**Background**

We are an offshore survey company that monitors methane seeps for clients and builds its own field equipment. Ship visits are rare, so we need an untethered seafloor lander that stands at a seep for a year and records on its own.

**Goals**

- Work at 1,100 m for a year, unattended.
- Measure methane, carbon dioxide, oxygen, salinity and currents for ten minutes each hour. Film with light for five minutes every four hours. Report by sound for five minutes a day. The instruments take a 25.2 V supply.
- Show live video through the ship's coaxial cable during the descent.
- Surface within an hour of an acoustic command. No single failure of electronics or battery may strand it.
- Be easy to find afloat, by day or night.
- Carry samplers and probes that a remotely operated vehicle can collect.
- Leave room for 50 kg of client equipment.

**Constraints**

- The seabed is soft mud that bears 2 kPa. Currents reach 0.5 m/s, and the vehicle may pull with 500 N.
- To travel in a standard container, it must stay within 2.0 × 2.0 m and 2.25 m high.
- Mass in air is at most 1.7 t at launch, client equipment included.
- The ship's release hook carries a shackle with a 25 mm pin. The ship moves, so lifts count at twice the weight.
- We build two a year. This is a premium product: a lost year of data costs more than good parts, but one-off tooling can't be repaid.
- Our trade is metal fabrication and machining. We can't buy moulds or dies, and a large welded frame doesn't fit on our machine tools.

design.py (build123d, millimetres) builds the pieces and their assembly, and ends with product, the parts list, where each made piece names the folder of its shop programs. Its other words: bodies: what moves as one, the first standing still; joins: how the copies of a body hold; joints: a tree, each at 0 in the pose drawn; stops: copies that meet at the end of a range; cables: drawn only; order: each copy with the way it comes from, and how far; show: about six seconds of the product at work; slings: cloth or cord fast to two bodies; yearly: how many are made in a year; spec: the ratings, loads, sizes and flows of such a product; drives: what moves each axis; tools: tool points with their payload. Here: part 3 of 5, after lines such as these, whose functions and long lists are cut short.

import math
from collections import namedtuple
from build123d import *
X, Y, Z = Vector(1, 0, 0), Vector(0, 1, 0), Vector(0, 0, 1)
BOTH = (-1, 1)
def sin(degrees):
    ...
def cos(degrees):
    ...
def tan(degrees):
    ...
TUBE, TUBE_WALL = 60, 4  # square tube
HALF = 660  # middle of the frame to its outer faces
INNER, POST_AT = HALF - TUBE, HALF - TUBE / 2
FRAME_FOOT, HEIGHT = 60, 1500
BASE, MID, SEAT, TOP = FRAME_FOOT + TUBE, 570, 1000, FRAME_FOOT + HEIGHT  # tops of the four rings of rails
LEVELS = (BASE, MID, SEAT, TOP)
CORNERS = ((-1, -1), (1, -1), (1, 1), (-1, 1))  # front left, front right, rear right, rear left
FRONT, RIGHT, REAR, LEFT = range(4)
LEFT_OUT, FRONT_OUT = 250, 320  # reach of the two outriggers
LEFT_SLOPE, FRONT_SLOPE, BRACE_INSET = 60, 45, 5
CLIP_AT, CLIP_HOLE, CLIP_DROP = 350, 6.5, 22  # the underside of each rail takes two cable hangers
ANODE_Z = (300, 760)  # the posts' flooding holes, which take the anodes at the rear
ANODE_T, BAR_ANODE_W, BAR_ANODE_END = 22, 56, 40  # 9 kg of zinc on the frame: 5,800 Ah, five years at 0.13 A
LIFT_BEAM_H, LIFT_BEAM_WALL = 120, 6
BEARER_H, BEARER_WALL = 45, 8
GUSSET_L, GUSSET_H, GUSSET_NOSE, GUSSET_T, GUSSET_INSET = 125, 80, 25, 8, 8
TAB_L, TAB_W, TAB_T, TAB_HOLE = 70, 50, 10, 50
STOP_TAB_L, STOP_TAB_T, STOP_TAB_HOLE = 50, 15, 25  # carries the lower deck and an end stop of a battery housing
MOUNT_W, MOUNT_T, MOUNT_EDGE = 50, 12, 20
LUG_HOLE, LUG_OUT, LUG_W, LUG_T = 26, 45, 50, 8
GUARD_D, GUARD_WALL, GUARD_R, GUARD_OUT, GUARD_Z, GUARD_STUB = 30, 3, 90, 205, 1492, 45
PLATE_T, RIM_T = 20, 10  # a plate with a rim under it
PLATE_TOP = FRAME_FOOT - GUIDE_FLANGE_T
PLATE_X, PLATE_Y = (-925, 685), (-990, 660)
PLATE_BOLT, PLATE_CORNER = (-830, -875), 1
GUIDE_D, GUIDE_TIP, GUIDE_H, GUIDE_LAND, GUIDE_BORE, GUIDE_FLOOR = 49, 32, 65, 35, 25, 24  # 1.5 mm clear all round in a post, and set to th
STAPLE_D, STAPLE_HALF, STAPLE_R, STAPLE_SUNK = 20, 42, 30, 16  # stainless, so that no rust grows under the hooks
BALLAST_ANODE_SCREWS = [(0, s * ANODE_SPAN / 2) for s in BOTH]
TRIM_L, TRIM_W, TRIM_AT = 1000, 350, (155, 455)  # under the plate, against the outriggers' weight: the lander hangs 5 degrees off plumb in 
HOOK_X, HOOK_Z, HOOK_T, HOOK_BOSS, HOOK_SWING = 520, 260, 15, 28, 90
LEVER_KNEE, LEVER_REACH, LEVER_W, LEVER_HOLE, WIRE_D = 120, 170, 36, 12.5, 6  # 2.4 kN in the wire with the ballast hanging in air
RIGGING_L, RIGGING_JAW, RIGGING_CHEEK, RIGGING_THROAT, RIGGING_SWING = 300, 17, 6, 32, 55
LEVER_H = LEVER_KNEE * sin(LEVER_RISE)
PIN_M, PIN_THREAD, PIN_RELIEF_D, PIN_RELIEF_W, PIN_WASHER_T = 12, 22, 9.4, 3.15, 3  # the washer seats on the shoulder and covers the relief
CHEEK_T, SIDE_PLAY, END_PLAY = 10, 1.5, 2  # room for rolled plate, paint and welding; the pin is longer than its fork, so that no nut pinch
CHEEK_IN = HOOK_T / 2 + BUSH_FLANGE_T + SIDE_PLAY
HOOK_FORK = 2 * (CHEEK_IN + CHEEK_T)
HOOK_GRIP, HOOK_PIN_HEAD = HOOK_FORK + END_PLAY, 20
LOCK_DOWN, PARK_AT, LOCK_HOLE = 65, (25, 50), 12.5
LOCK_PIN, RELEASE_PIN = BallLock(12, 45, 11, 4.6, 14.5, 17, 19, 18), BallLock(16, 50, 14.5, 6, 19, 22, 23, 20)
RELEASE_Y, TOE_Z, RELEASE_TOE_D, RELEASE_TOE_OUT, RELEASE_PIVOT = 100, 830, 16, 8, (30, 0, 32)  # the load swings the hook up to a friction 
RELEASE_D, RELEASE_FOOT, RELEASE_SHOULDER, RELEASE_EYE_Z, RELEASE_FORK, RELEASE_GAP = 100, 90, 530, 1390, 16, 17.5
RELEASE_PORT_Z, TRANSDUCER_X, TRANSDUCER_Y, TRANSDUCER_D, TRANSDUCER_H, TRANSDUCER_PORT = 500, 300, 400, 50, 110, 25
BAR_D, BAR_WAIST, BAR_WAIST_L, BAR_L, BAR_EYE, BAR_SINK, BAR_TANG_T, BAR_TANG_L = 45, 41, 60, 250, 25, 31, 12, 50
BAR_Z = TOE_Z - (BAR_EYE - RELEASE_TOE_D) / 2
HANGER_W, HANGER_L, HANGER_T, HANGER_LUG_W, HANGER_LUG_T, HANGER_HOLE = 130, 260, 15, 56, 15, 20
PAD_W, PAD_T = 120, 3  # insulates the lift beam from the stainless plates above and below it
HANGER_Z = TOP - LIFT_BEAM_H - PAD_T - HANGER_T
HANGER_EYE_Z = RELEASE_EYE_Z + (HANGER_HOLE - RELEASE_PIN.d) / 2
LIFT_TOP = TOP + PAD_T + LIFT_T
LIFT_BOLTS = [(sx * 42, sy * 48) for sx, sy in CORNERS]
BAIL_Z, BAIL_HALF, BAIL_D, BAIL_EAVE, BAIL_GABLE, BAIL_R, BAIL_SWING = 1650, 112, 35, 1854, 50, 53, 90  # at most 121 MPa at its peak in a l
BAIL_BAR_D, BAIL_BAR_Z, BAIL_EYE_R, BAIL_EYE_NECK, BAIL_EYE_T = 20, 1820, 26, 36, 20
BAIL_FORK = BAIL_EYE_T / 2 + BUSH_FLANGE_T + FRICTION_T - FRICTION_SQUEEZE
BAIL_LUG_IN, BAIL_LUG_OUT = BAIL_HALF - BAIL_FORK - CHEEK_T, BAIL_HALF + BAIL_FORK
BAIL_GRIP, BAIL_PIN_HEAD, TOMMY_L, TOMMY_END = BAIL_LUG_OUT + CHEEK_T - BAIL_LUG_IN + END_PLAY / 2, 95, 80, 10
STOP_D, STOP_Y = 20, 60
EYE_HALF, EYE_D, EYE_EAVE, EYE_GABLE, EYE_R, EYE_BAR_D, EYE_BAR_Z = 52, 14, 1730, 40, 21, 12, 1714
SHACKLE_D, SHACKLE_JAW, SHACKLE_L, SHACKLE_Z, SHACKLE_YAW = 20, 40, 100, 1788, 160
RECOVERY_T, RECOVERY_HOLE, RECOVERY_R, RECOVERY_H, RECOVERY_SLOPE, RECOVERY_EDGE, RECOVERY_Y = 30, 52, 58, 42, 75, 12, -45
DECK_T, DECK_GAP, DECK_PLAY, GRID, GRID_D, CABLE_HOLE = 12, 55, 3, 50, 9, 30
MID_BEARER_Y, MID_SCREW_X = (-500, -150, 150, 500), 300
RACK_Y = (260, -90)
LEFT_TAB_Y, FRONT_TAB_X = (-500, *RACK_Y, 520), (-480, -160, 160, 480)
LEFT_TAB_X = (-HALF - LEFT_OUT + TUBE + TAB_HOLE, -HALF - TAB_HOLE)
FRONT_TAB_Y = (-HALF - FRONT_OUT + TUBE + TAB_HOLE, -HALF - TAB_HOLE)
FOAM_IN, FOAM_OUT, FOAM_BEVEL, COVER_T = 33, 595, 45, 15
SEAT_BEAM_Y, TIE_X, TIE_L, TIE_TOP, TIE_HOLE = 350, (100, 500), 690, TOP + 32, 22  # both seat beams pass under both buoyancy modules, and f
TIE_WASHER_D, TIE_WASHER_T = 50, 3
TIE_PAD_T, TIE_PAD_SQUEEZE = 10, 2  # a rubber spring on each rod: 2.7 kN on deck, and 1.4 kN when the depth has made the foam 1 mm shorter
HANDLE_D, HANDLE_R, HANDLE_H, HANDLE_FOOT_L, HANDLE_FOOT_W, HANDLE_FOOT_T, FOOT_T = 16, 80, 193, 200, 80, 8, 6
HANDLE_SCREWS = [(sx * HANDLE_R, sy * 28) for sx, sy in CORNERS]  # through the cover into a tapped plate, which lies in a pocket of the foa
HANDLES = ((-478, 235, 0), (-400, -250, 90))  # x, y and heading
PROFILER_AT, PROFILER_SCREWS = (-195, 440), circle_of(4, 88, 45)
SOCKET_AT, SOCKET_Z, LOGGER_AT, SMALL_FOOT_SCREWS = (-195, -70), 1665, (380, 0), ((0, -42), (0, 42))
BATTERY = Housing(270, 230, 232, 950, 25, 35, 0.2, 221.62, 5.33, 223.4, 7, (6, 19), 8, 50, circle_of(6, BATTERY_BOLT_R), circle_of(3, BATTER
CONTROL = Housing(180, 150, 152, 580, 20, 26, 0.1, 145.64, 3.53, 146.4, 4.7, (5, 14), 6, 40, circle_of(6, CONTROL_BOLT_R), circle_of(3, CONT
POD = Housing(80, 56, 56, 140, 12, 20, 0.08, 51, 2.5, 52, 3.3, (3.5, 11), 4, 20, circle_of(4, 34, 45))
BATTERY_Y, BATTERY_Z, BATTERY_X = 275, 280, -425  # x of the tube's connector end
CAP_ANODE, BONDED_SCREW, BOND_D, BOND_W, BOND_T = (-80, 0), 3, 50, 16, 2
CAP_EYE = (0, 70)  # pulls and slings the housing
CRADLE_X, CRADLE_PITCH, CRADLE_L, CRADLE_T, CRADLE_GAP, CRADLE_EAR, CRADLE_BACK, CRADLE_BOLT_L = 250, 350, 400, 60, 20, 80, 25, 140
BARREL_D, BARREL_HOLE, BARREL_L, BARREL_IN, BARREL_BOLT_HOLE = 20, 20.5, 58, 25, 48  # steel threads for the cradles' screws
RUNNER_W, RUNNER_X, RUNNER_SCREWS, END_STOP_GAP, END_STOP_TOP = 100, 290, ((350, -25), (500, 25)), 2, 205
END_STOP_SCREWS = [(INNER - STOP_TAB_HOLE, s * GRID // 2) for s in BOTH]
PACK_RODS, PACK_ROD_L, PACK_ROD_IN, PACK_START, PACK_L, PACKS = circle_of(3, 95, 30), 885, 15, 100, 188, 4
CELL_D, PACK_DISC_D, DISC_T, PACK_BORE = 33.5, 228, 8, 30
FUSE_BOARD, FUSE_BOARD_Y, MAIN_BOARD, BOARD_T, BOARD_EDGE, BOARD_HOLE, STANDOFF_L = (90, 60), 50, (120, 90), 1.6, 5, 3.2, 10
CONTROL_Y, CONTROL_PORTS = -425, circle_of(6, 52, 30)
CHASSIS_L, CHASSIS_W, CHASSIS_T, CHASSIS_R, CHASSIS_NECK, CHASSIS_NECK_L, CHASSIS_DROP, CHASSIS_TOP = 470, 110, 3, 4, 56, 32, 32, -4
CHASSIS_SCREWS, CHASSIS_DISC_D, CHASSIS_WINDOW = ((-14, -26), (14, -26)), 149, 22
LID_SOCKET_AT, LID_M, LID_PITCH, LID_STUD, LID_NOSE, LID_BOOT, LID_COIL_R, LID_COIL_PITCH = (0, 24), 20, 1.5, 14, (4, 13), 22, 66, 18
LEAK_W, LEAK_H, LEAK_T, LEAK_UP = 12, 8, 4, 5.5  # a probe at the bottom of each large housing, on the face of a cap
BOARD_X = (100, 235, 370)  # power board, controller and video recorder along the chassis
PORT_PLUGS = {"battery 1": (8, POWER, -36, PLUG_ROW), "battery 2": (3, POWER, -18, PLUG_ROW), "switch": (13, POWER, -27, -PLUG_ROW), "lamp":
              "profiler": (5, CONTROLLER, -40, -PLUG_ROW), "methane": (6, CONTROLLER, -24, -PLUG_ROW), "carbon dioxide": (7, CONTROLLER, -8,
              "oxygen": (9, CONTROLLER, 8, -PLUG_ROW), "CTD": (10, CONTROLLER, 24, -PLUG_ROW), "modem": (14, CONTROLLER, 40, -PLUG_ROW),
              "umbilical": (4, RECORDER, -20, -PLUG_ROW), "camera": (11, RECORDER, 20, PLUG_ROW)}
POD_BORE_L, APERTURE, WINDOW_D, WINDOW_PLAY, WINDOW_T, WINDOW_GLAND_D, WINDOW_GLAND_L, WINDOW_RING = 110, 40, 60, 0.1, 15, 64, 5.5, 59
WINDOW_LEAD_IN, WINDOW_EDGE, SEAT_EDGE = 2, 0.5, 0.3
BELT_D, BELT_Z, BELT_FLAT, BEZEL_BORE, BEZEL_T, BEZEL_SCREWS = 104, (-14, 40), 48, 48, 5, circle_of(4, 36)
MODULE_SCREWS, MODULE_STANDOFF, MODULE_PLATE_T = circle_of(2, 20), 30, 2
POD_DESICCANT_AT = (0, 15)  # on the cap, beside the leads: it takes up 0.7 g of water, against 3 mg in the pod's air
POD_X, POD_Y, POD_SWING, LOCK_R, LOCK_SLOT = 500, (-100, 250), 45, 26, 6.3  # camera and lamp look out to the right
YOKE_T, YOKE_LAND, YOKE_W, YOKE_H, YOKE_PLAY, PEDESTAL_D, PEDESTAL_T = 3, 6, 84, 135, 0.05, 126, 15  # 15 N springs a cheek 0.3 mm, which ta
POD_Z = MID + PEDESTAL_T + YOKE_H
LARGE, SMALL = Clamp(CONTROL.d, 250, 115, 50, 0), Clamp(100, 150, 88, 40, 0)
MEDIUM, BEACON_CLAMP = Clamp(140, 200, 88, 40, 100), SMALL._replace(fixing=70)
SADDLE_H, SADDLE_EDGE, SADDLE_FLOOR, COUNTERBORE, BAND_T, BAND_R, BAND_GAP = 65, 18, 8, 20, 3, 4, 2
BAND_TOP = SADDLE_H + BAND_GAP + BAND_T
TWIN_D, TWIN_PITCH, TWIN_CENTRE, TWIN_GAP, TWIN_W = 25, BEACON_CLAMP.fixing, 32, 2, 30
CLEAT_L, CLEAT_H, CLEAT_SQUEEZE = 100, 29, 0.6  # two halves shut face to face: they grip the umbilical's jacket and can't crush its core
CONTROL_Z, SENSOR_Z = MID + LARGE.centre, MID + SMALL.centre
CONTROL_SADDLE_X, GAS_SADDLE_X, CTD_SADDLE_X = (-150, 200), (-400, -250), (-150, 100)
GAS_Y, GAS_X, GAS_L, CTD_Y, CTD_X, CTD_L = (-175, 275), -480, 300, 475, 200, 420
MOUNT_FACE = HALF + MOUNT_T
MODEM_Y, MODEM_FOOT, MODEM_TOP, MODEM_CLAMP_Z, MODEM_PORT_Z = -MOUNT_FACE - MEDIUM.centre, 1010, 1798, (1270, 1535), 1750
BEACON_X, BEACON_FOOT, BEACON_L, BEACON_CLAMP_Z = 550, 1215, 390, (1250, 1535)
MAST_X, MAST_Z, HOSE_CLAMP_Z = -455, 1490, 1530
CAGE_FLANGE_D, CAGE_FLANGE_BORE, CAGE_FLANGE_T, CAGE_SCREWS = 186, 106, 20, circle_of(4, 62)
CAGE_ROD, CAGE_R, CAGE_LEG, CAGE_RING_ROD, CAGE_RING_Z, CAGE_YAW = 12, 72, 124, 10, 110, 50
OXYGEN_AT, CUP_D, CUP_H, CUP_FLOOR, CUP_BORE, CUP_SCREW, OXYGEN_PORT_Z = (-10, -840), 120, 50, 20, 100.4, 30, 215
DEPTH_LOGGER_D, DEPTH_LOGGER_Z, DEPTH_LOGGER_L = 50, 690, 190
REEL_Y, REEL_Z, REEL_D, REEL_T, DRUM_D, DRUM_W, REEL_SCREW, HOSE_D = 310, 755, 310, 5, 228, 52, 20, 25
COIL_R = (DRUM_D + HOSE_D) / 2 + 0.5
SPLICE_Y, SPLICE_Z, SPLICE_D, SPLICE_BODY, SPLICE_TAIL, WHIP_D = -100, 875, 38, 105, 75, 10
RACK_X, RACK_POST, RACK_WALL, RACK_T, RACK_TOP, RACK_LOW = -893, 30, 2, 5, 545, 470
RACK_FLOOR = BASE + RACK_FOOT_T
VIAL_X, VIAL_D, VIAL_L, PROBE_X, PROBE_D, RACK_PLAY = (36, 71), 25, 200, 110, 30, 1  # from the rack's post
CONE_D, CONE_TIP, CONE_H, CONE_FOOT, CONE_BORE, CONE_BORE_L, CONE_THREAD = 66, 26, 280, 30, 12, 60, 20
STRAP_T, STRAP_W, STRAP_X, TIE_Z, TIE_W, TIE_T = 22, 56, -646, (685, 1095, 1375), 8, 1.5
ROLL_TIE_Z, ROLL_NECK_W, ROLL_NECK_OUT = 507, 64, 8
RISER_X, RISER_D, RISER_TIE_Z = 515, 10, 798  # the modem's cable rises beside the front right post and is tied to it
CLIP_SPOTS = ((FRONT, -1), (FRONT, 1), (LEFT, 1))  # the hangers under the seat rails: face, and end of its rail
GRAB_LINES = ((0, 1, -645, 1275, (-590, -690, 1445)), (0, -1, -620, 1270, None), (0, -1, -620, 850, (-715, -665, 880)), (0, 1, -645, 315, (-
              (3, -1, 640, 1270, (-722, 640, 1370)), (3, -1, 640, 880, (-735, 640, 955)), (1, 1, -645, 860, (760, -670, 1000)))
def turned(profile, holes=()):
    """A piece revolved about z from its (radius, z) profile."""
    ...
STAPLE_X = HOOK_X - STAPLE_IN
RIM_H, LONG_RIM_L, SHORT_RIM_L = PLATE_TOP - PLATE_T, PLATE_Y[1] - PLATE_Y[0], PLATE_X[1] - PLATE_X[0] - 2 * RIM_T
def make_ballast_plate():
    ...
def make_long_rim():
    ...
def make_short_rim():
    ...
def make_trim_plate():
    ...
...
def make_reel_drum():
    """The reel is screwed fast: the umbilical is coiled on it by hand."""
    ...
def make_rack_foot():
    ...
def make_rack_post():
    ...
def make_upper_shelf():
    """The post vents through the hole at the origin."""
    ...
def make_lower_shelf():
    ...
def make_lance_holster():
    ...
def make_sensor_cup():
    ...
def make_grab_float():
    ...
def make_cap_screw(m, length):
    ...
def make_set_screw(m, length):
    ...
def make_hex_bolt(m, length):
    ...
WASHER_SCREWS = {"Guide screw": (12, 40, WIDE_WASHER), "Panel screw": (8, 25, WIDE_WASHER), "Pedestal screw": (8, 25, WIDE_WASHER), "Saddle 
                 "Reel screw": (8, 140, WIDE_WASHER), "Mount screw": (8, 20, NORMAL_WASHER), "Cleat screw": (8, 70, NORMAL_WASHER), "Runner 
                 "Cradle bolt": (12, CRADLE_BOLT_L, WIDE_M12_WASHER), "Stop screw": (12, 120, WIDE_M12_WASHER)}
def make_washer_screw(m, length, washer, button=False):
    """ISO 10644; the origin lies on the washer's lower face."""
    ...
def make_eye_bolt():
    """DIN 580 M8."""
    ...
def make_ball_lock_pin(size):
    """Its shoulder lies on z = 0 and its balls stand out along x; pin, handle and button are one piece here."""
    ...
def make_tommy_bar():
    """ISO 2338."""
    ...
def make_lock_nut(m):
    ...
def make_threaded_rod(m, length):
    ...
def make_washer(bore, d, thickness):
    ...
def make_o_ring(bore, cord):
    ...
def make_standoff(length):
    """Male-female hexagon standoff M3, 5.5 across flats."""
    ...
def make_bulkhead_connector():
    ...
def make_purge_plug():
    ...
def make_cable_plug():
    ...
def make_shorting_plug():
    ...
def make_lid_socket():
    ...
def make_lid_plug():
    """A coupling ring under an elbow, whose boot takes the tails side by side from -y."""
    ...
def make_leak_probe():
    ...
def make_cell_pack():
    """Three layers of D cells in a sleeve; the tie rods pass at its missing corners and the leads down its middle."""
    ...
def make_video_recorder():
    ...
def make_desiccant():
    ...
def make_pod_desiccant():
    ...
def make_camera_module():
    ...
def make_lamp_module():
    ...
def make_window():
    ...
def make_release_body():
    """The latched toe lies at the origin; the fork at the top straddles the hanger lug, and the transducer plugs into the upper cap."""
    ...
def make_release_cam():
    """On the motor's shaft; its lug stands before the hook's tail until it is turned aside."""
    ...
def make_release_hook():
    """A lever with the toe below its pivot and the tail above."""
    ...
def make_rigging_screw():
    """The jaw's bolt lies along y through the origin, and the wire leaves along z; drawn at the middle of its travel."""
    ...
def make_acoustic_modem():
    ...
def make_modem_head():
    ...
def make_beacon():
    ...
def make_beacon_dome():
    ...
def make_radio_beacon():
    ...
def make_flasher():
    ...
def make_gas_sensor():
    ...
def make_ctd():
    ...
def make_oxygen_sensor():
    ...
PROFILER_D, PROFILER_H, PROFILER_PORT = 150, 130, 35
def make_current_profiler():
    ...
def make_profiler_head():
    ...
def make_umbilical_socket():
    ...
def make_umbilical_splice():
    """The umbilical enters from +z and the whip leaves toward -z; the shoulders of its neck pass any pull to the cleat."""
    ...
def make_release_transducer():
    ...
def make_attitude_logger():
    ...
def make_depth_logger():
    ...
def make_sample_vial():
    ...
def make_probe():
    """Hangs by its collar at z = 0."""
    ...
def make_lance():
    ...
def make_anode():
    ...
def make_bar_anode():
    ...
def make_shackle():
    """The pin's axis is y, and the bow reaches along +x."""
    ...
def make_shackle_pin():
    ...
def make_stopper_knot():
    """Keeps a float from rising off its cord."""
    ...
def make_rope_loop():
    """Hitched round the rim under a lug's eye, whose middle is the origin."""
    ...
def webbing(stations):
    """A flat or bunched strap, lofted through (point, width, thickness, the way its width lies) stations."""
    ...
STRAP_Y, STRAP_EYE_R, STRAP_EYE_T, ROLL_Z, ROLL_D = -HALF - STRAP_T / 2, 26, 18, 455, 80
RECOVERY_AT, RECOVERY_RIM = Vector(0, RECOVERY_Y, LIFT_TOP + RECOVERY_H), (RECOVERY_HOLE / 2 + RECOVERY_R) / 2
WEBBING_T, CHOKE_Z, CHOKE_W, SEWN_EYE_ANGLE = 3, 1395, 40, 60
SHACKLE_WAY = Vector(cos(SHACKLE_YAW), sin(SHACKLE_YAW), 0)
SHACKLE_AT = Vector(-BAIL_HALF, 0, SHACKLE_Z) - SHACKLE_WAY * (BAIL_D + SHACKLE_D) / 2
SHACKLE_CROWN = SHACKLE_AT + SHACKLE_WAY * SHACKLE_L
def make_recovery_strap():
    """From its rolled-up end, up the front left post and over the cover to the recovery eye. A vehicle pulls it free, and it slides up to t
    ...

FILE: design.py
def make_lifting_strap():
    """Stowed from the rear left post, over its top, to the shackle on the bail's leg; for a lift the shackle is moved to the bail's peak."""
    crown, flat = SHACKLE_CROWN, (0.3, 0.3, 1)
    down, t = -HALF - WEBBING_T / 2 - 1, WEBBING_T
    stations = [((down, 635, CHOKE_Z), 36, t, Y), ((down, 635, 1562), 40, t, Y), ((-650, 628, 1580), 40, t, (0.3, 1, 0)), ((-615, 590, 1598), 46, t, (0.6, 0.8, 0.4)), ((-540, 480, 1652), 68, t, flat),
                ((-420, 310, 1724), 80, t, flat), ((-325, 155, 1780), 66, t, flat), (tuple(crown + SHACKLE_WAY * 42 + Y * 8), 40, t, flat), (tuple(crown + SHACKLE_WAY * (SHACKLE_D / 2 + 1)), 10, t, flat)]
    bow = (SHACKLE_JAW + SHACKLE_D) / 2
    with BuildPart() as strap:
        add(webbing(stations))
        with BuildSketch(Plane((-POST_AT, POST_AT, CHOKE_Z))):
            RectangleRounded(TUBE + 2 * t, TUBE + 2 * t, t)
            Rectangle(TUBE, TUBE, mode=Mode.SUBTRACT)
        extrude(amount=CHOKE_W / 2, both=True)
        bow_axis, start = Axis(crown - SHACKLE_WAY * bow, Z), SHACKLE_WAY.rotate(Axis.Z, -SEWN_EYE_ANGLE / 2)
        with BuildSketch(Plane(bow_axis.position + start * bow, x_dir=start, z_dir=Z.cross(start))):
            Circle(SHACKLE_D / 2 + t)
            Circle(SHACKLE_D / 2, mode=Mode.SUBTRACT)
        revolve(axis=bow_axis, revolution_arc=SEWN_EYE_ANGLE)
    return strap.part


def tie_round(*corners):
    """A cable tie round a post, whose axis is z, and round these corners before its front face."""
    half = TUBE / 2
    with BuildPart() as piece:
        with BuildSketch() as outline:
            Polygon(*corners, (half, -half), (half, half), (-half, half), align=None)
            inside = outline.sketch
            offset(amount=TIE_T)
            add(inside, mode=Mode.SUBTRACT)
        extrude(amount=TIE_W / 2, both=True)
    return piece.part


def tie(centre, width, depth):
    """Holds an oval thing that lies on the post's front face."""
    half, left, right = TUBE / 2, centre - width / 2, centre + width / 2
    return tie_round((min(left, -half), -half), (left, -half - depth), (right, -half - depth), (right, -half - depth / 2))


def make_harness_tie():
    """Round the modem's cable, the depth logger and their post."""
    return tie_round(*[(RISER_X - RISER_D / 2 - POST_AT, -s * RISER_D / 2) for s in BOTH], *[(s * DEPTH_LOGGER_D / 2, -TUBE / 2 - DEPTH_LOGGER_D) for s in BOTH])


def make_cable_hanger():
    """Its flange lies under a rail at z = 0, its barb catches inside the wall, and the cable passes along x."""
    stem, barb = (CLIP_HOLE - 0.2) / 2, (CLIP_HOLE + 1) / 2
    with BuildPart() as hanger:
        add(turned([(0, -11), (3, -11), (3, -4), (9, -2), (9, 0), (stem, 0), (stem, TUBE_WALL), (barb, TUBE_WALL), (2, TUBE_WALL + 6), (0, TUBE_WALL + 6)]))
        with Locations(Plane((0, 0, -CLIP_DROP), z_dir=X)):
            Cylinder(12, TIE_W)
            Cylinder(10, TIE_W, mode=Mode.SUBTRACT)
    return hanger.part


def make_strap_tie():
    return tie(STRAP_X + POST_AT, STRAP_W, STRAP_T)


def make_roll_tie():
    """Binds the strap above its rolled-up end."""
    with BuildPart() as piece:
        with BuildSketch():
            Ellipse(ROLL_NECK_W / 2 + TIE_T, STRAP_T / 2 + TIE_T)
            Ellipse(ROLL_NECK_W / 2, STRAP_T / 2, mode=Mode.SUBTRACT)
        extrude(amount=TIE_W / 2, both=True)
    return piece.part


def make_logger_tie():
    return tie(0, DEPTH_LOGGER_D, DEPTH_LOGGER_D)


# ================================================================ where the copies stand
def at(origin, x=X, z=Z):
    return Location(Plane(origin, x_dir=x, z_dir=z))


def aim(origin, z):
    return Location(Plane(origin, z_dir=z))


def blank(origin, x, y, thickness):
    """A flat piece with its middle plane through the origin."""
    return at(origin, x, Vector(x).cross(Vector(y))) * Pos(0, 0, -thickness / 2)


def side(k):
    """Turns what belongs to the front face on to face k."""
    return Rot(0, 0, 90 * k)


FLIP = Rot(0, 180, 0)
LOW = FRAME_FOOT + TUBE / 2
POSTS = [at((sx * POST_AT, sy * POST_AT, FRAME_FOOT + HEIGHT / 2), Z, Y) for sx, sy in CORNERS]
RAILS = [side(k) * Pos(0, -POST_AT, z - TUBE / 2) for z in LEVELS for k in range(4)]
GUSSET_SPOTS = [(k, level, s) for k in range(4) for level in (SEAT, TOP) for s in BOTH]
GUSSETS = [side(k) * blank((s * INNER, GUSSET_INSET - HALF, SEAT if level == SEAT else TOP - TUBE), -s * X, Z if level == SEAT else -Z, GUSSET_T) for k, level, s in GUSSET_SPOTS]
GUSSETS.append(blank((POST_AT, -HALF, GUARD_Z - GUARD_D / 2), -Y, -Z, GUSSET_T))


def braces(k, reach, slope):
    run = brace_run(reach, slope)
    return [side(k) * at((s * POST_AT, -HALF - run / 2, BASE + run * tan(slope) / 2), (0, cos(slope), sin(slope)), (0, -sin(slope), cos(slope))) for s in BOTH]


def rail(level, k):
    return f"Rail-{4 * LEVELS.index(level) + k + 1}"


# each tab: its screw's (x, y), the top of its panel, the way it points from its rail, and that rail
TAB_SPOTS = ([((x, y), BASE, way, name) for x in FRONT_TAB_X for y, way, name in zip(FRONT_TAB_Y, (Y, -Y), ("Outrigger rail-1", rail(BASE, FRONT)))]
             + [((x, y), BASE, way, name) for y in LEFT_TAB_Y for x, way, name in zip(LEFT_TAB_X, (X, -X), ("Outrigger rail-2", rail(BASE, LEFT)))])
TABS = [at((x, y, z - DECK_T - TAB_T), way) * Pos(-TAB_HOLE, 0, 0) for (x, y), z, way, _ in TAB_SPOTS]
STOP_TABS = [at((sx * INNER, sy * BATTERY_Y, BASE - DECK_T - STOP_TAB_T), -sx * X) for sx, sy in CORNERS]
PANEL_SCREWS = [(x, y, z) for (x, y), z, _, _ in TAB_SPOTS if y not in RACK_Y] + [(s * MID_SCREW_X, y, MID) for y in MID_BEARER_Y for s in BOTH]
ROPE_EYES = [Vector(CORNERS[corner][0] * POST_AT + s * (TUBE / 2 + LUG_OUT), y, z) for corner, s, y, z, _ in GRAB_LINES]
HOSE_Y = REEL_Y - COIL_R
WIDE_MOUNTS = [at((0, -HALF, z), X, -Y) for z in MODEM_CLAMP_Z]
NARROW_MOUNTS = [at((BEACON_X, -HALF, z), X, -Y) for z in BEACON_CLAMP_Z] + [at((MAST_X, -HALF, MAST_Z), X, -Y), at((-HALF, HOSE_Y, HOSE_CLAMP_Z), -Y, -X)]
NARROW_MOUNTS.append(at((MOUNT_T - INNER, SPLICE_Y, SPLICE_Z), Z, -X))
ON_MOUNT = Pos(0, 0, MOUNT_T) * Rot(90, 0, 0)

LARGE_CLAMPS = [at((x, CONTROL_Y, MID), Y, X) for x in CONTROL_SADDLE_X]
MEDIUM_CLAMPS = [place * ON_MOUNT for place in WIDE_MOUNTS]
DECK_CLAMPS = [at((x, y, MID), Y, X) for y in GAS_Y for x in GAS_SADDLE_X] + [at((x, CTD_Y, MID), Y, X) for x in CTD_SADDLE_X]
BEACON_CLAMPS = [place * ON_MOUNT for place in NARROW_MOUNTS[:2]]
TWIN_CLAMP, *HOSE_CLEATS = [place * ON_MOUNT for place in NARROW_MOUNTS[2:]]
HOSE_GRIP, SPLICE_AT = [(place * Pos(0, CLEAT_H, 0)).position for place in HOSE_CLEATS]


def pairs(places, pitch, height=BAND_TOP, way=Y):
    """Where the two screws of each clamp bear."""
    return [place * aim((s * pitch / 2, height, 0), way) for place in places for s in BOTH]


def both_caps(place, h):
    return [place, place * Pos(0, 0, h.length) * FLIP]


def cap_screws(caps, h, bonded=None):
    return [cap * Pos(x, y, -h.flange - BOND_T * (k == bonded)) * FLIP for cap in caps for k, (x, y) in enumerate(h.screws)]


def cap_rings(caps, h):
    return [cap * Pos(0, 0, z + h.groove_w / 2) for cap in caps for z in h.grooves]


def port(cap, h, x=0, y=0):
    return cap * Pos(x, y, -h.flange) * FLIP


BATTERIES = [at((BATTERY_X, s * BATTERY_Y, BATTERY_Z), Y, X) for s in BOTH]
BATTERY_CAPS = [cap for place in BATTERIES for cap in both_caps(place, BATTERY)]
CRADLES = [at((sx * CRADLE_X, sy * BATTERY_Y, BASE), Y, X) for sy in BOTH for sx in BOTH]
BARREL_NUTS = [place * Pos(x, y + way * (BARREL_HOLE - BARREL_D) / 2, -BARREL_L / 2) for place in CRADLES for x, y, way in BARRELS]
PACK_PITCH = PACK_L + DISC_T
PACK_END = PACK_START + PACKS * PACK_PITCH + DISC_T
CONTROL_AT = at((-CONTROL.length / 2, CONTROL_Y, CONTROL_Z), Y, X)
CONTROL_CAPS = both_caps(CONTROL_AT, CONTROL)
CHASSIS_X = CONTROL.spigot - CONTROL.length / 2
CHASSIS_AT = Pos(CHASSIS_X, CONTROL_Y, CONTROL_Z + CHASSIS_TOP)
LID_SOCKET = CONTROL_AT * Pos(*LID_SOCKET_AT, CONTROL.spigot + CHASSIS_L + DISC_T)
LEAK_PROBES = [place * Pos(0, LEAK_UP - h.stock_bore / 2, h.spigot) for place, h in ((BATTERIES[0], BATTERY), (BATTERIES[1], BATTERY), (CONTROL_AT, CONTROL))]
PODS = [at((POD_X, y, POD_Z), Y, X) for y in POD_Y]
POD_CAPS = [pod * Pos(0, 0, -POD_END) for pod in PODS]
YOKES = [Pos(POD_X, y, MID + PEDESTAL_T) for y in POD_Y]
STANDOFFS = [place * Pos(x, y, BATTERY.spigot) for place in BATTERIES for x, y in FUSE_STANDOFFS] + [CHASSIS_AT * Pos(x, y, 0) for x, y in CHASSIS_STANDOFFS]
MODULE_STANDOFFS = [cap * Pos(x, y, POD.spigot) for cap in POD_CAPS for x, y in MODULE_SCREWS]
# batteries 1 and 2, the control housing's left cap 3 to 8 and right cap 9 to 14, camera 15, lamp 16
PORTS = [port(place, BATTERY) for place in BATTERIES] + [port(cap, CONTROL, x, y) for cap in CONTROL_CAPS for x, y in CONTROL_PORTS] + [port(cap, POD) for cap in POD_CAPS]
SWITCH_PORT, COAX_PORT = PORT_PLUGS["switch"][0], PORT_PLUGS["umbilical"][0]
PIN_PORTS = [k for k in range(1, len(PORTS) + 1) if k != COAX_PORT]
CABLE_PORTS = [k for k in PIN_PORTS if k != SWITCH_PORT]
HOOKS = [blank((s * HOOK_X, 0, HOOK_Z), s * X, Z, HOOK_T) for s in BOTH]
TIP_X, TIP_Z, WIRE_BEND = HOOK_X - LEVER_REACH, HOOK_Z + LEVER_H, (BAR_WAIST + WIRE_D) / 2
WIRE_SLOPE = math.degrees(math.atan2(BAR_Z - TIP_Z, TIP_X) + math.asin(WIRE_BEND / math.hypot(BAR_Z - TIP_Z, TIP_X)))
WIRE_WAYS = [Vector(-s * cos(WIRE_SLOPE), 0, sin(WIRE_SLOPE)) for s in BOTH]
RIGGING = [at((s * TIP_X, 0, TIP_Z), Y.cross(way), way) for s, way in zip(BOTH, WIRE_WAYS)]
JAW_FACE = RIGGING_JAW / 2 + RIGGING_CHEEK
BAIL_EYES = [blank((s * BAIL_HALF, 0, BAIL_Z), -Z, Y, BAIL_EYE_T) for s in BOTH]
BAIL_PINS = [at((s * (BAIL_LUG_OUT + CHEEK_T), 0, BAIL_Z), Z, -s * X) for s in BOTH]
SHOULDERS = [aim((s * HOOK_X, HOOK_GRIP - HOOK_FORK / 2, HOOK_Z), Y) for s in BOTH] + [pin * Pos(0, 0, BAIL_GRIP) for pin in BAIL_PINS]
RELEASES = [Pos(0, s * RELEASE_Y, TOE_Z) for s in BOTH]
RELEASE_PORTS = [place * aim((RELEASE_D / 2, 0, RELEASE_PORT_Z), X) for place in RELEASES]
FORK_FACE = RELEASE_GAP / 2 + RELEASE_FORK
TIE_RODS = [spot for s in BOTH for spot in tie_spots(s)]
TIE_PAD_Z = SEAT - TUBE - TIE_PAD_T
TIE_NUT_Z = TIE_PAD_Z + TIE_PAD_SQUEEZE - TIE_WASHER_T
CAGE_AT = Pos(0, MODEM_Y, MODEM_TOP + CAGE_FLANGE_T) * Rot(0, 0, CAGE_YAW)
REEL_AT = at((-HALF, REEL_Y, REEL_Z), Z, -X)
REEL_W = DRUM_W + 2 * REEL_T
RACKS = [Pos(RACK_X, y, 0) for y in RACK_Y]
HANDLE_PLACES = [Pos(x, y, TOP) * Rot(0, 0, a) for x, y, a in HANDLES]
ANODES = [(s * POST_AT, z) for s in BOTH for z in ANODE_Z]
CAP_ANODES = [port(cap, BATTERY, *CAP_ANODE) for cap in BATTERY_CAPS]
SHACKLE_PLACE = at(SHACKLE_AT, SHACKLE_WAY)
MAST_Y = -MOUNT_FACE - TWIN_CENTRE

if __name__ == "__main__":
    (long_rim, short_rim, staple, guide_pin, post, frame_rail, seat_beam, outrigger_rail, left_arm, front_arm, left_brace, front_brace, upright, lower_bearer, middle_bearer) = (
        make_long_rim(), make_short_rim(), make_staple(), make_guide_pin(), make_post(), make_rail(), make_seat_beam(), make_outrigger_rail(), make_left_arm(), make_front_arm(),
        make_left_brace(), make_front_brace(), make_upright(), make_lower_bearer(), make_middle_bearer())
    gusset, deck_tab, wide_mount, narrow_mount, rope_lug, hook_cheek = make_gusset(), make_deck_tab(), make_wide_mount(), make_narrow_mount(), make_rope_lug(), make_hook_cheek()
    small_sleeve, large_sleeve = make_small_sleeve(), make_large_sleeve()
    stop_tab, isolating_pad, bail_bush, tommy_bar, release_cam, handle_plate = make_stop_tab(), make_isolating_pad(), make_bail_bush(), make_tommy_bar(), make_release_cam(), make_handle_plate()
    barrel_nut, runner, left_stop, right_stop, bonding_strap, eye_bolt = make_barrel_nut(), make_runner(), make_left_stop(), make_right_stop(), make_bonding_strap(), make_eye_bolt()
    lock_pin, release_pin, leak_probe, bar_anode = make_ball_lock_pin(LOCK_PIN), make_ball_lock_pin(RELEASE_PIN), make_leak_probe(), make_bar_anode()
    ballast_hook, hook_pin, bail_pin, pivot_bush, hanger_lug, bail_lug = make_ballast_hook(), make_hook_pin(), make_bail_pin(), make_pivot_bush(), make_hanger_lug(), make_bail_lug()
    bail_stop, bail_eye, friction_washer, release_body, release_hook = make_bail_stop(), make_bail_eye(), make_friction_washer(), make_release_body(), make_release_hook()
    deck_panel, buoyancy_module, handle, handle_foot = make_deck_panel(), make_buoyancy_module(), make_handle(), make_handle_foot()
    battery_tube, battery_cap, pack_disc, cell_pack, fuse_board, control_cap = make_battery_tube(), make_battery_cap(), make_pack_disc(), make_cell_pack(), make_fuse_board(), make_control_cap()
    pod_body, pod_cap, bezel, window, yoke_base, yoke_cheek, pedestal = make_pod_body(), make_pod_cap(), make_bezel(), make_window(), make_yoke_base(), make_yoke_cheek(), make_pedestal()
    lower_cradle, upper_cradle, large_saddle, medium_saddle, small_saddle = make_lower_cradle(), make_upper_cradle(), make_large_saddle(), make_medium_saddle(), make_small_saddle()
    large_band, medium_band, small_band, beacon_saddle, cage_rib, reel_cheek = make_large_band(), make_medium_band(), make_small_band(), make_beacon_saddle(), make_cage_rib(), make_reel_cheek()
    rack_foot, rack_post, upper_shelf, lower_shelf, lance_holster, grab_float = make_rack_foot(), make_rack_post(), make_upper_shelf(), make_lower_shelf(), make_lance_holster(), make_grab_float()
    bulkhead_connector, cable_plug, purge_plug, gas_sensor, sample_vial, probe = make_bulkhead_connector(), make_cable_plug(), make_purge_plug(), make_gas_sensor(), make_sample_vial(), make_probe()
    lance, anode, rope_loop, strap_tie, logger_tie = make_lance(), make_anode(), make_rope_loop(), make_strap_tie(), make_logger_tie()
    screw = {size: make_cap_screw(*size) for size in ((3, 6), (3, 12), (4, 12), (4, 20), (5, 30), (6, 12), (6, 16), (6, 20), (6, 40), (8, 25), (8, 35), (8, 40), (8, 50), (8, 100))}
    washered = {name: make_washer_screw(*size, button=name == "Panel screw") for name, size in WASHER_SCREWS.items()}
    nut = {m: make_lock_nut(m) for m in (8, 12, 16)}
    rigging_screw, rigging_bolt, pivot_collar, stopper_knot = make_rigging_screw(), make_hex_bolt(12, 50), make_pivot_collar(), make_stopper_knot()
    foot_screw, lift_bolt = make_hex_bolt(12, 60), make_hex_bolt(16, 200)
    pack_rod, tie_rod, holster_stud = make_threaded_rod(8, PACK_ROD_L), make_threaded_rod(16, TIE_L), make_threaded_rod(8, 50)
    pin_washer, large_washer, standoff, module_standoff = make_washer(13, 37, PIN_WASHER_T), make_washer(17, TIE_WASHER_D, TIE_WASHER_T), make_standoff(STANDOFF_L), make_standoff(MODULE_STANDOFF)
    battery_ring, control_ring, pod_ring = (make_o_ring(h.groove_d, h.cord) for h in (BATTERY, CONTROL, POD))  # as stretched into their grooves
    window_ring = make_o_ring(WINDOW_RING, POD.cord)
    tie_pad, pod_desiccant, hose_cleat, release_transducer, cable_hanger = make_tie_pad(), make_pod_desiccant(), make_hose_cleat(), make_release_transducer(), make_cable_hanger()

    assembly = Compound(children=[
        Pos(0, 0, RIM_H) * make_ballast_plate(),  # Ballast plate-1
        *[at((x - s * RIM_T / 2, sum(PLATE_Y) / 2, 0), Y) * long_rim for s, x in zip(BOTH, PLATE_X)],  # Long rim
        *[Pos(sum(PLATE_X) / 2, y - s * RIM_T / 2, 0) * short_rim for s, y in zip(BOTH, PLATE_Y)],  # Short rim
        Pos(*TRIM_AT, RIM_H - PLATE_T) * make_trim_plate(),  # Trim plate-1
        *[at((s * STAPLE_X, -STAPLE_HALF, PLATE_TOP - STAPLE_SUNK), Y) * staple for s in BOTH],  # Staple
        *[Pos(sx * POST_AT, sy * POST_AT, PLATE_TOP) * guide_pin for sx, sy in CORNERS],  # Guide pin
        *[Pos(sx * POST_AT, sy * POST_AT, PLATE_TOP + GUIDE_FLOOR) * washered["Guide screw"] for sx, sy in CORNERS],  # Guide screw
        Pos(*PLATE_BOLT, PLATE_TOP) * make_hex_bolt(20, 20),  # Handling bolt-1
        at((0, 0, PLATE_TOP), Y) * bar_anode,  # Ballast anode-1
        *[Pos(x, y, PLATE_TOP + ANODE_T) * screw[8, 40] for x, y in BALLAST_ANODE_SCREWS],  # Ballast anode screw

        *[place * post for place in POSTS],  # Post
        *[place * frame_rail for place in RAILS],  # Rail
        *[Pos(0, s * SEAT_BEAM_Y, SEAT - TUBE / 2) * seat_beam for s in BOTH],  # Seat beam
        at((0, 0, TOP - LIFT_BEAM_H / 2), Y) * make_lift_beam(),  # Lift beam-1
        *[at((0, s * POST_AT, SEAT + UPRIGHT_L / 2), Z, Y) * upright for s in BOTH],  # Upright
        at((-POST_AT, REEL_Y, REEL_Z), Z, X) * make_reel_post(),  # Reel post-1
        *[side(k) * Pos(0, -POST_AT - reach, LOW) * outrigger_rail for k, reach in ((FRONT, FRONT_OUT), (LEFT, LEFT_OUT))],  # Outrigger rail
        *[at((s * POST_AT, FRONT_PANEL_Y, LOW), Y) * front_arm for s in BOTH],  # Front arm
        *[side(LEFT) * at((s * POST_AT, LEFT_PANEL_X, LOW), Y) * left_arm for s in BOTH],  # Left arm
        *[place * front_brace for place in braces(FRONT, FRONT_OUT, FRONT_SLOPE)],  # Front brace
        *[place * left_brace for place in braces(LEFT, LEFT_OUT, LEFT_SLOPE)],  # Left brace
        *[at((s * CRADLE_X, 0, BASE - DECK_T), Y, -Z) * lower_bearer for s in BOTH],  # Lower bearer
        *[at((0, y, MID - DECK_T), X, -Z) * middle_bearer for y in MID_BEARER_Y],  # Middle bearer
        *[place * gusset for place in GUSSETS],  # Gusset
        *[place * deck_tab for place in TABS],  # Deck tab
        *[place * stop_tab for place in STOP_TABS],  # Stop tab
        *[place * wide_mount for place in WIDE_MOUNTS],  # Wide mount
        *[place * narrow_mount for place in NARROW_MOUNTS],  # Narrow mount
        *[blank(eye, line[1] * X, Z, LUG_T) * rope_lug for eye, line in zip(ROPE_EYES, GRAB_LINES)],  # Rope lug
        *[blank((sx * HOOK_X, sy * (CHEEK_IN + CHEEK_T / 2), HOOK_Z), sx * X, Z, CHEEK_T) * hook_cheek for sx in BOTH for sy in BOTH],  # Hook cheek
        *[place * small_sleeve for place in [aim((x, INNER, z), Y) for x, z in ANODES] + [REEL_AT * Pos(s * REEL_SCREW, 0, -TUBE) for s in BOTH]],  # Small sleeve
        *[Pos(x, y, SEAT - TUBE) * large_sleeve for x, y in TIE_RODS],  # Large sleeve
        at((POST_AT, -HALF, GUARD_Z), -X, -Y) * make_guard_rail(),  # Guard rail-1

        *[place * ballast_hook for place in HOOKS],  # Ballast hook
        *[place * end * pivot_bush for place in HOOKS for end in (Pos(), Pos(0, 0, HOOK_T) * FLIP)],  # Pivot bush
        *[at((s * HOOK_X, -HOOK_FORK / 2, HOOK_Z), X, Y) * hook_pin for s in BOTH],  # Hook pin
        *[place * pin_washer for place in SHOULDERS],  # Pin washer
        *[place * Pos(0, 0, PIN_WASHER_T) * nut[PIN_M] for place in SHOULDERS[:2]],  # Hook nut
        *[at((s * (HOOK_X + PARK_AT[0]), HOOK_FORK / 2 - LOCK_PIN.grip, HOOK_Z + PARK_AT[1] - (LOCK_HOLE - LOCK_PIN.d) / 2), X, -Y) * lock_pin for s in BOTH],  # Lock pin
        *[place * rigging_screw for place in RIGGING],  # Rigging screw
        *[aim((s * TIP_X, -JAW_FACE, TIP_Z), -Y) * rigging_bolt for s in BOTH],  # Rigging bolt
        *[aim((s * TIP_X, JAW_FACE, TIP_Z), Y) * nut[12] for s in BOTH],  # Rigging nut
        Pos(0, 0, HANGER_Z) * make_hanger_plate(),  # Hanger plate-1
        *[blank((0, s * RELEASE_Y, HANGER_EYE_Z), -Z, Y, HANGER_LUG_T) * hanger_lug for s in BOTH],  # Hanger lug
        *[place * release_body for place in RELEASES],  # Release body
        *[place * release_cam for place in RELEASES],  # Release cam
        *[place * release_hook for place in RELEASES],  # Release hook
        *[at((FORK_FACE, s * RELEASE_Y, RELEASE_EYE_Z), Y, X) * release_pin for s in BOTH],  # Release pin
        at((0, 0, BAR_Z), X, Y) * make_connecting_bar(),  # Connecting bar-1

        *[Pos(0, 0, z) * isolating_pad for z in (HANGER_Z + HANGER_T, TOP)],  # Isolating pad
        Pos(0, 0, TOP + PAD_T) * make_lift_plate(),  # Lift plate-1
        *[Pos(x, y, LIFT_TOP) * lift_bolt for x, y in LIFT_BOLTS],  # Lift bolt
        *[Pos(x, y, HANGER_Z) * FLIP * nut[16] for x, y in LIFT_BOLTS],  # Lift nut
        *[blank((s * (x + CHEEK_T / 2), 0, BAIL_Z), Z, Y, CHEEK_T) * bail_lug for s in BOTH for x in (BAIL_LUG_IN, BAIL_LUG_OUT)],  # Bail lug
        *[Pos(sx * BAIL_HALF, sy * STOP_Y, LIFT_TOP) * bail_stop for sx, sy in CORNERS],  # Bail stop
        blank(RECOVERY_AT, Y, Z, RECOVERY_T) * make_recovery_eye(),  # Recovery eye-1
        Pos(-EYE_HALF, 0, LIFT_TOP) * make_lowering_eye(),  # Lowering eye-1
        aim((-EYE_BAR_L / 2, 0, EYE_BAR_Z), X) * make_eye_bar(),  # Eye bar-1
        Pos(-BAIL_HALF, 0, BAIL_Z + BAIL_EYE_NECK) * make_bail(),  # Bail-1
        aim((-BAIL_BAR_L / 2, 0, BAIL_BAR_Z), X) * make_bail_bar(),  # Bail bar-1
        *[place * bail_eye for place in BAIL_EYES],  # Bail eye
        *[place * end * bail_bush for place in BAIL_EYES for end in (Pos(), Pos(0, 0, BAIL_EYE_T) * FLIP)],  # Bail bush
        *[aim((s * BAIL_HALF + t * BAIL_FORK, 0, BAIL_Z), -t * X) * friction_washer for s in BOTH for t in BOTH],  # Friction washer
        *[place * bail_pin for place in BAIL_PINS],  # Bail pin
        *[place * aim((-TOMMY_L / 2, 0, TOMMY_END - BAIL_PIN_HEAD), X) * tommy_bar for place in BAIL_PINS],  # Tommy bar
        *[place * Pos(0, 0, PIN_WASHER_T) * nut[PIN_M] for place in SHOULDERS[2:]],  # Bail nut
        SHACKLE_PLACE * make_shackle(),  # Shackle-1
        SHACKLE_PLACE * aim((0, SHACKLE_JAW / 2 + SHACKLE_D + 1, 0), Y) * make_shackle_pin(),  # Shackle pin-1
        Pos() * make_lifting_strap(),  # Lifting strap-1
        Pos() * make_recovery_strap(),  # Recovery strap-1
        *[Pos(-POST_AT, -POST_AT, z) * strap_tie for z in TIE_Z],  # Strap tie
        Pos(STRAP_X, STRAP_Y - ROLL_NECK_OUT, ROLL_TIE_Z) * make_roll_tie(),  # Roll tie-1

        *[side(k) * Pos(0, 0, z - DECK_T) * deck_panel for z in (BASE, MID) for k in (REAR, FRONT)],  # Deck panel
        at((LEFT_PANEL_X, 0, BASE - DECK_T), Y) * make_left_panel(),  # Left panel-1
        Pos(0, FRONT_PANEL_Y, BASE - DECK_T) * make_front_panel(),  # Front panel-1
        *[Pos(*spot) * washered["Panel screw"] for spot in PANEL_SCREWS],  # Panel screw
        *[side(k) * Pos(0, 0, SEAT) * buoyancy_module for k in (REAR, FRONT)],  # Buoyancy module
        Pos(0, 0, TOP - COVER_T) * make_left_cover(),  # Left cover-1
        Pos(0, 0, TOP - COVER_T) * make_right_cover(),  # Right cover-1
        *[Pos(x, y, TIE_TOP) * tie_rod for x, y in TIE_RODS],  # Tie rod
        *[Pos(x, y, TIE_PAD_Z) * tie_pad for x, y in TIE_RODS],  # Tie pad
        *[Pos(x, y, z) * large_washer for z in (TOP, TIE_NUT_Z) for x, y in TIE_RODS],  # Tie washer
        *[aim((x, y, z), way) * nut[16] for z, way in ((TOP + TIE_WASHER_T, Z), (TIE_NUT_Z, -Z)) for x, y in TIE_RODS],  # Tie nut
        *[place * handle_foot for place in HANDLE_PLACES],  # Handle foot
        *[place * Pos(-HANDLE_R, 0, HANDLE_FOOT_T) * handle for place in HANDLE_PLACES],  # Handle
        *[place * Pos(0, 0, -COVER_T - HANDLE_FOOT_T) * handle_plate for place in HANDLE_PLACES],  # Handle plate
        *[place * Pos(x, y, HANDLE_FOOT_T) * screw[8, 35] for place in HANDLE_PLACES for x, y in HANDLE_SCREWS],  # Handle screw

        *[Pos(x, y, TOP + FOOT_T) * screw[6, 20] for s in BOTH for x, y in COVER_TAPS[s]],  # Cover screw

        *[place * lower_cradle for place in CRADLES],  # Lower cradle
        *[place * barrel_nut for place in BARREL_NUTS],  # Barrel nut
        *[place * Pos(0, CRADLE_CENTRE, 0) * upper_cradle for place in CRADLES],  # Upper cradle
        *[place * foot_screw for place in pairs(CRADLES, CRADLE_PITCH, -DECK_T - BEARER_WALL, -Y)],  # Cradle foot screw
        *[place * washered["Cradle bolt"] for place in pairs(CRADLES, CRADLE_PITCH, CRADLE_CENTRE + EAR_TOP)],  # Cradle bolt
        *[Pos(0, s * BATTERY_Y, BASE) * runner for s in BOTH],  # Runner
        *[Pos(x, s * BATTERY_Y + y, BASE - DECK_T) * FLIP * washered["Runner screw"] for s in BOTH for x, y in RUNNER_SCREWS],  # Runner screw
        *[at((0, s * BATTERY_Y, 0), -X) * left_stop for s in BOTH],  # Left stop
        *[Pos(0, s * BATTERY_Y, 0) * right_stop for s in BOTH],  # Right stop
        *[Pos(sx * x, sy * BATTERY_Y + y, END_STOP_TOP) * washered["Stop screw"] for sx in BOTH for sy in BOTH for x, y in END_STOP_SCREWS],  # Stop screw
        *[place * battery_tube for place in BATTERIES],  # Battery tube
        *[place * battery_cap for place in BATTERY_CAPS],  # Battery cap
        *[place * battery_ring for place in cap_rings(BATTERY_CAPS, BATTERY)],  # Battery O-ring
        *[place * screw[BATTERY.screw, BATTERY.screw_l] for place in cap_screws(BATTERY_CAPS, BATTERY, BONDED_SCREW)],  # Battery screw
        *[port(cap, BATTERY, *CAP_EYE) * eye_bolt for cap in BATTERY_CAPS],  # Eye bolt
        *[place * Pos(x, y, BATTERY.spigot - PACK_ROD_IN + PACK_ROD_L) * pack_rod for place in BATTERIES for x, y in PACK_RODS],  # Pack rod
        *[place * aim((x, y, z), way) * nut[8] for place in BATTERIES for z, way in ((PACK_START, -Z), (PACK_END, Z)) for x, y in PACK_RODS],  # Pack nut
        *[place * Pos(0, 0, PACK_START + k * PACK_PITCH) * pack_disc for place in BATTERIES for k in range(PACKS + 1)],  # Pack disc
        *[place * Pos(0, 0, PACK_START + k * PACK_PITCH + DISC_T) * cell_pack for place in BATTERIES for k in range(PACKS)],  # Cell pack
        *[place * Pos(0, FUSE_BOARD_Y, BATTERY.spigot + STANDOFF_L) * fuse_board for place in BATTERIES],  # Fuse board

        CONTROL_AT * make_control_tube(),  # Control tube-1
        *[place * control_cap for place in CONTROL_CAPS],  # Control cap
        *[place * control_ring for place in cap_rings(CONTROL_CAPS, CONTROL)],  # Control O-ring
        *[place * screw[CONTROL.screw, CONTROL.screw_l] for place in cap_screws(CONTROL_CAPS, CONTROL)],  # Control screw
        CHASSIS_AT * make_chassis(),  # Chassis-1
        CONTROL_AT * Pos(0, 0, CONTROL.spigot + CHASSIS_L) * make_chassis_disc(),  # Chassis disc-1
        LID_SOCKET * make_lid_socket(),  # Lid socket-1
        LID_SOCKET * make_lid_plug(),  # Lid plug-1
        *[place * leak_probe for place in LEAK_PROBES],  # Leak probe
        *[CONTROL_AT * aim((x, y, CONTROL.spigot + z), way) * screw[4, 12] for z, way in ((CHASSIS_T, Z), (CHASSIS_L - CHASSIS_T, -Z)) for x, y in CHASSIS_SCREWS],  # Chassis screw
        CHASSIS_AT * Pos(BOARD_X[0], 0, STANDOFF_L) * make_power_board(),  # Power board-1
        CHASSIS_AT * Pos(BOARD_X[1], 0, STANDOFF_L) * make_controller_board(),  # Controller board-1
        CHASSIS_AT * Pos(BOARD_X[2], 0, STANDOFF_L) * make_video_recorder(),  # Video recorder-1
        CHASSIS_AT * Pos(BOARD_X[1], 0, -CHASSIS_T) * FLIP * make_desiccant(),  # Desiccant-1
        *[place * standoff for place in STANDOFFS],  # Standoff
        *[place * Pos(0, 0, STANDOFF_L + BOARD_T) * screw[3, 6] for place in STANDOFFS],  # Board screw
        *[PORTS[k - 1] * bulkhead_connector for k in PIN_PORTS],  # Bulkhead connector
        *[PORTS[k - 1] * cable_plug for k in CABLE_PORTS],  # Cable plug
        PORTS[COAX_PORT - 1] * bulkhead_connector,  # Coaxial connector-1
        PORTS[COAX_PORT - 1] * cable_plug,  # Coaxial plug-1
        PORTS[SWITCH_PORT - 1] * make_shorting_plug(),  # Shorting plug-1
        *[place * purge_plug for place in [port(cap, BATTERY) for cap in BATTERY_CAPS[1::2]] + [port(cap, CONTROL) for cap in CONTROL_CAPS]],  # Purge plug

        *[Pos(POD_X, y, MID) * pedestal for y in POD_Y],  # Pedestal
        *[Pos(POD_X + s * GRID, y, MID - DECK_T) * FLIP * washered["Pedestal screw"] for y in POD_Y for s in BOTH],  # Pedestal screw
        *[place * yoke_base for place in YOKES],  # Yoke base
        *[place * blank((0, s * (YOKE_IN + YOKE_T / 2), YOKE_H), X, Z, YOKE_T) * yoke_cheek for place in YOKES for s in BOTH],  # Yoke cheek
        *[place * pivot_collar for place in YOKES + [pod * aim((s * BELT_FLAT, 0, 0), s * X) for pod in PODS for s in BOTH]],  # Pivot collar
        *[place * Pos(x, 0, z) * screw[6, 16] for place in YOKES for x, z in ((0, COLLAR_H), (LOCK_R, YOKE_T))],  # Pan screw
        *[pod * aim((s * x, 0, z), s * X) * screw[6, 12] for pod in PODS for s in BOTH for x, z in ((BELT_FLAT + COLLAR_H, 0), (YOKE_IN + YOKE_T, LOCK_R))],  # Tilt screw
        *[pod * pod_body for pod in PODS],  # Pod body
        *[place * pod_cap for place in POD_CAPS],  # Pod cap
        *[place * pod_ring for place in cap_rings(POD_CAPS, POD)],  # Pod O-ring
        *[place * screw[POD.screw, POD.screw_l] for place in cap_screws(POD_CAPS, POD)],  # Pod screw
        *[pod * Pos(0, 0, POD_END - WINDOW_T) * window for pod in PODS],  # Window
        *[pod * Pos(0, 0, GLAND_FLOOR + WINDOW_EDGE + POD.cord / 2) * window_ring for pod in PODS],  # Window O-ring
        *[pod * Pos(0, 0, POD_END) * bezel for pod in PODS],  # Bezel
        *[pod * Pos(x, y, POD_END + BEZEL_T) * screw[3, 12] for pod in PODS for x, y in BEZEL_SCREWS],  # Bezel screw
        *[place * Pos(*POD_DESICCANT_AT, POD.spigot) * pod_desiccant for place in POD_CAPS],  # Pod desiccant
        *[place * module_standoff for place in MODULE_STANDOFFS],  # Module standoff
        *[place * Pos(0, 0, MODULE_STANDOFF + MODULE_PLATE_T) * screw[3, 6] for place in MODULE_STANDOFFS],  # Module screw
        POD_CAPS[0] * Pos(0, 0, POD.spigot + MODULE_STANDOFF) * make_camera_module(),  # Camera module-1
        POD_CAPS[1] * Pos(0, 0, POD.spigot + MODULE_STANDOFF) * make_lamp_module(),  # Lamp module-1

        *[place * large_saddle for place in LARGE_CLAMPS],  # Large saddle
        *[place * large_band for place in LARGE_CLAMPS],  # Large band
        *[place * medium_saddle for place in MEDIUM_CLAMPS],  # Medium saddle
        *[place * medium_band for place in MEDIUM_CLAMPS],  # Medium band
        *[place * small_saddle for place in DECK_CLAMPS],  # Small saddle
        *[place * beacon_saddle for place in BEACON_CLAMPS],  # Beacon saddle
        *[place * small_band for place in DECK_CLAMPS + BEACON_CLAMPS],  # Small band
        TWIN_CLAMP * make_twin_saddle(),  # Twin saddle-1
        TWIN_CLAMP * Pos(0, 2 * TWIN_CENTRE, 0) * Rot(0, 0, 180) * make_twin_cap(),  # Twin cap-1
        *[place * half * hose_cleat for place in HOSE_CLEATS for half in (Pos(), Pos(0, 2 * CLEAT_H, 0) * Rot(0, 0, 180))],  # Hose cleat
        aim(SPLICE_AT, Y) * make_umbilical_splice(),  # Umbilical splice-1
        *[place * washered["Saddle screw"] for place in pairs(LARGE_CLAMPS, LARGE.pitch, -DECK_T, -Y) + pairs(DECK_CLAMPS, SMALL.pitch, -DECK_T, -Y)],  # Saddle screw
        *[place * washered["Mount screw"] for place in pairs(MEDIUM_CLAMPS, MEDIUM.fixing, SADDLE_FLOOR) + pairs([*BEACON_CLAMPS, TWIN_CLAMP], BEACON_CLAMP.fixing, SADDLE_FLOOR)],  # Mount screw
        *[place * screw[8, 25] for place in pairs(LARGE_CLAMPS, LARGE.pitch) + pairs(DECK_CLAMPS + BEACON_CLAMPS, SMALL.pitch) + pairs(MEDIUM_CLAMPS, MEDIUM.pitch)],  # Band screw
        *[place * screw[8, 50] for place in pairs([TWIN_CLAMP], SMALL.pitch, 2 * TWIN_CENTRE)],  # Twin cap screw
        *[place * washered["Cleat screw"] for place in pairs(HOSE_CLEATS, BEACON_CLAMP.fixing, 2 * CLEAT_H)],  # Cleat screw
        aim((GAS_X, GAS_Y[0], SENSOR_Z), X) * gas_sensor,  # Carbon dioxide sensor-1
        aim((GAS_X, GAS_Y[1], SENSOR_Z), X) * gas_sensor,  # Methane sensor-1
        aim((CTD_X, CTD_Y, SENSOR_Z), -X) * make_ctd(),  # CTD-1
        Pos(0, MODEM_Y, MODEM_FOOT) * make_acoustic_modem(),  # Acoustic modem-1
        Pos(0, MODEM_Y, MODEM_TOP) * make_modem_head(),  # Modem head-1
        Pos(0, MODEM_Y, MODEM_TOP) * make_cage_flange(),  # Cage flange-1
        CAGE_AT * Pos(-CAGE_R, 0, 0) * make_cage_hoop(),  # Cage hoop-1
        *[CAGE_AT * Rot(0, 0, s * 90) * Pos(-CAGE_R, 0, 0) * cage_rib for s in BOTH],  # Cage rib
        CAGE_AT * Pos(0, 0, CAGE_RING_Z) * make_cage_ring(),  # Cage ring-1
        *[Pos(x, MODEM_Y + y, MODEM_TOP + CAGE_FLANGE_T) * screw[5, 30] for x, y in CAGE_SCREWS],  # Cage screw
        Pos(BEACON_X, MODEM_Y, BEACON_FOOT) * make_beacon(),  # Satellite beacon-1
        Pos(BEACON_X, MODEM_Y, BEACON_FOOT + BEACON_L + 20) * make_beacon_dome(),  # Beacon dome-1
        Pos(MAST_X - TWIN_PITCH / 2, MAST_Y, MAST_Z) * make_radio_beacon(),  # Radio beacon-1
        Pos(MAST_X + TWIN_PITCH / 2, MAST_Y, MAST_Z) * make_flasher(),  # Flasher-1
        at((*PROFILER_AT, TOP), -X) * make_current_profiler(),  # Current profiler-1
        Pos(*PROFILER_AT, TOP + PROFILER_H) * make_profiler_head(),  # Profiler head-1
        at((*SOCKET_AT, TOP), -X) * make_umbilical_socket(),  # Umbilical socket-1
        Pos(*LOGGER_AT, TOP) * make_attitude_logger(),  # Attitude logger-1
        *[at((x, y, TOP), -X) * release_transducer for x, y in TRANSDUCERS],  # Release transducer
        *[place * cable_plug for place in RELEASE_PORTS],  # Transducer plug
        Pos(POST_AT, -HALF - DEPTH_LOGGER_D / 2, DEPTH_LOGGER_Z) * make_depth_logger(),  # Depth logger-1
        *[Pos(POST_AT, -POST_AT, DEPTH_LOGGER_Z + z) * logger_tie for z in (30, 120)],  # Logger tie
        Pos(POST_AT, -POST_AT, RISER_TIE_Z) * make_harness_tie(),  # Harness tie-1
        *[side(k) * Pos(s * CLIP_AT, -POST_AT, SEAT - TUBE) * cable_hanger for k, s in CLIP_SPOTS],  # Cable hanger
        Pos(*OXYGEN_AT, BASE) * make_sensor_cup(),  # Sensor cup-1
        *[Pos(OXYGEN_AT[0] + s * CUP_SCREW, OXYGEN_AT[1], BASE - DECK_T) * FLIP * washered["Cup screw"] for s in BOTH],  # Cup screw
        aim((OXYGEN_AT[0] + SMALL.d / 2 + 10, OXYGEN_AT[1], BASE + (CUP_H + CUP_FLOOR) / 2), X) * make_set_screw(5, 10),  # Cup set screw-1
        at((*OXYGEN_AT, BASE + CUP_FLOOR), Y) * make_oxygen_sensor(),  # Oxygen sensor-1

        *[REEL_AT * Pos(0, 0, z) * reel_cheek for z in (0, REEL_T + DRUM_W)],  # Reel cheek
        REEL_AT * Pos(0, 0, REEL_T) * make_reel_drum(),  # Reel drum-1
        *[REEL_AT * Pos(s * REEL_SCREW, 0, REEL_W) * washered["Reel screw"] for s in BOTH],  # Reel screw
        *[REEL_AT * Pos(s * REEL_SCREW, 0, -TUBE) * FLIP * nut[8] for s in BOTH],  # Reel nut
        *[place * Pos(0, 0, BASE) * rack_foot for place in RACKS],  # Rack foot
        *[place * at((0, 0, RACK_FLOOR + RACK_POST_L / 2), Z, X) * rack_post for place in RACKS],  # Rack post
        *[place * Pos(0, 0, RACK_TOP - RACK_T) * upper_shelf for place in RACKS],  # Upper shelf
        *[place * Pos(0, 0, RACK_LOW - RACK_T) * lower_shelf for place in RACKS],  # Lower shelf
        *[Pos(LEFT_TAB_X[0], y, RACK_FLOOR) * screw[8, 35] for y in RACK_Y],  # Rack screw
        *[Pos(LEFT_TAB_X[1], y, RACK_FLOOR + CONE_THREAD - 2) * holster_stud for y in RACK_Y],  # Holster stud
        *[Pos(LEFT_TAB_X[1], y, RACK_FLOOR) * lance_holster for y in RACK_Y],  # Lance holster
        *[Pos(LEFT_TAB_X[1], y, RACK_FLOOR + CONE_H) * lance for y in RACK_Y],  # Lance
        *[place * Pos(x, 0, RACK_LOW) * sample_vial for place in RACKS for x in VIAL_X],  # Sample vial
        *[place * Pos(PROBE_X, 0, RACK_TOP) * probe for place in RACKS],  # Probe
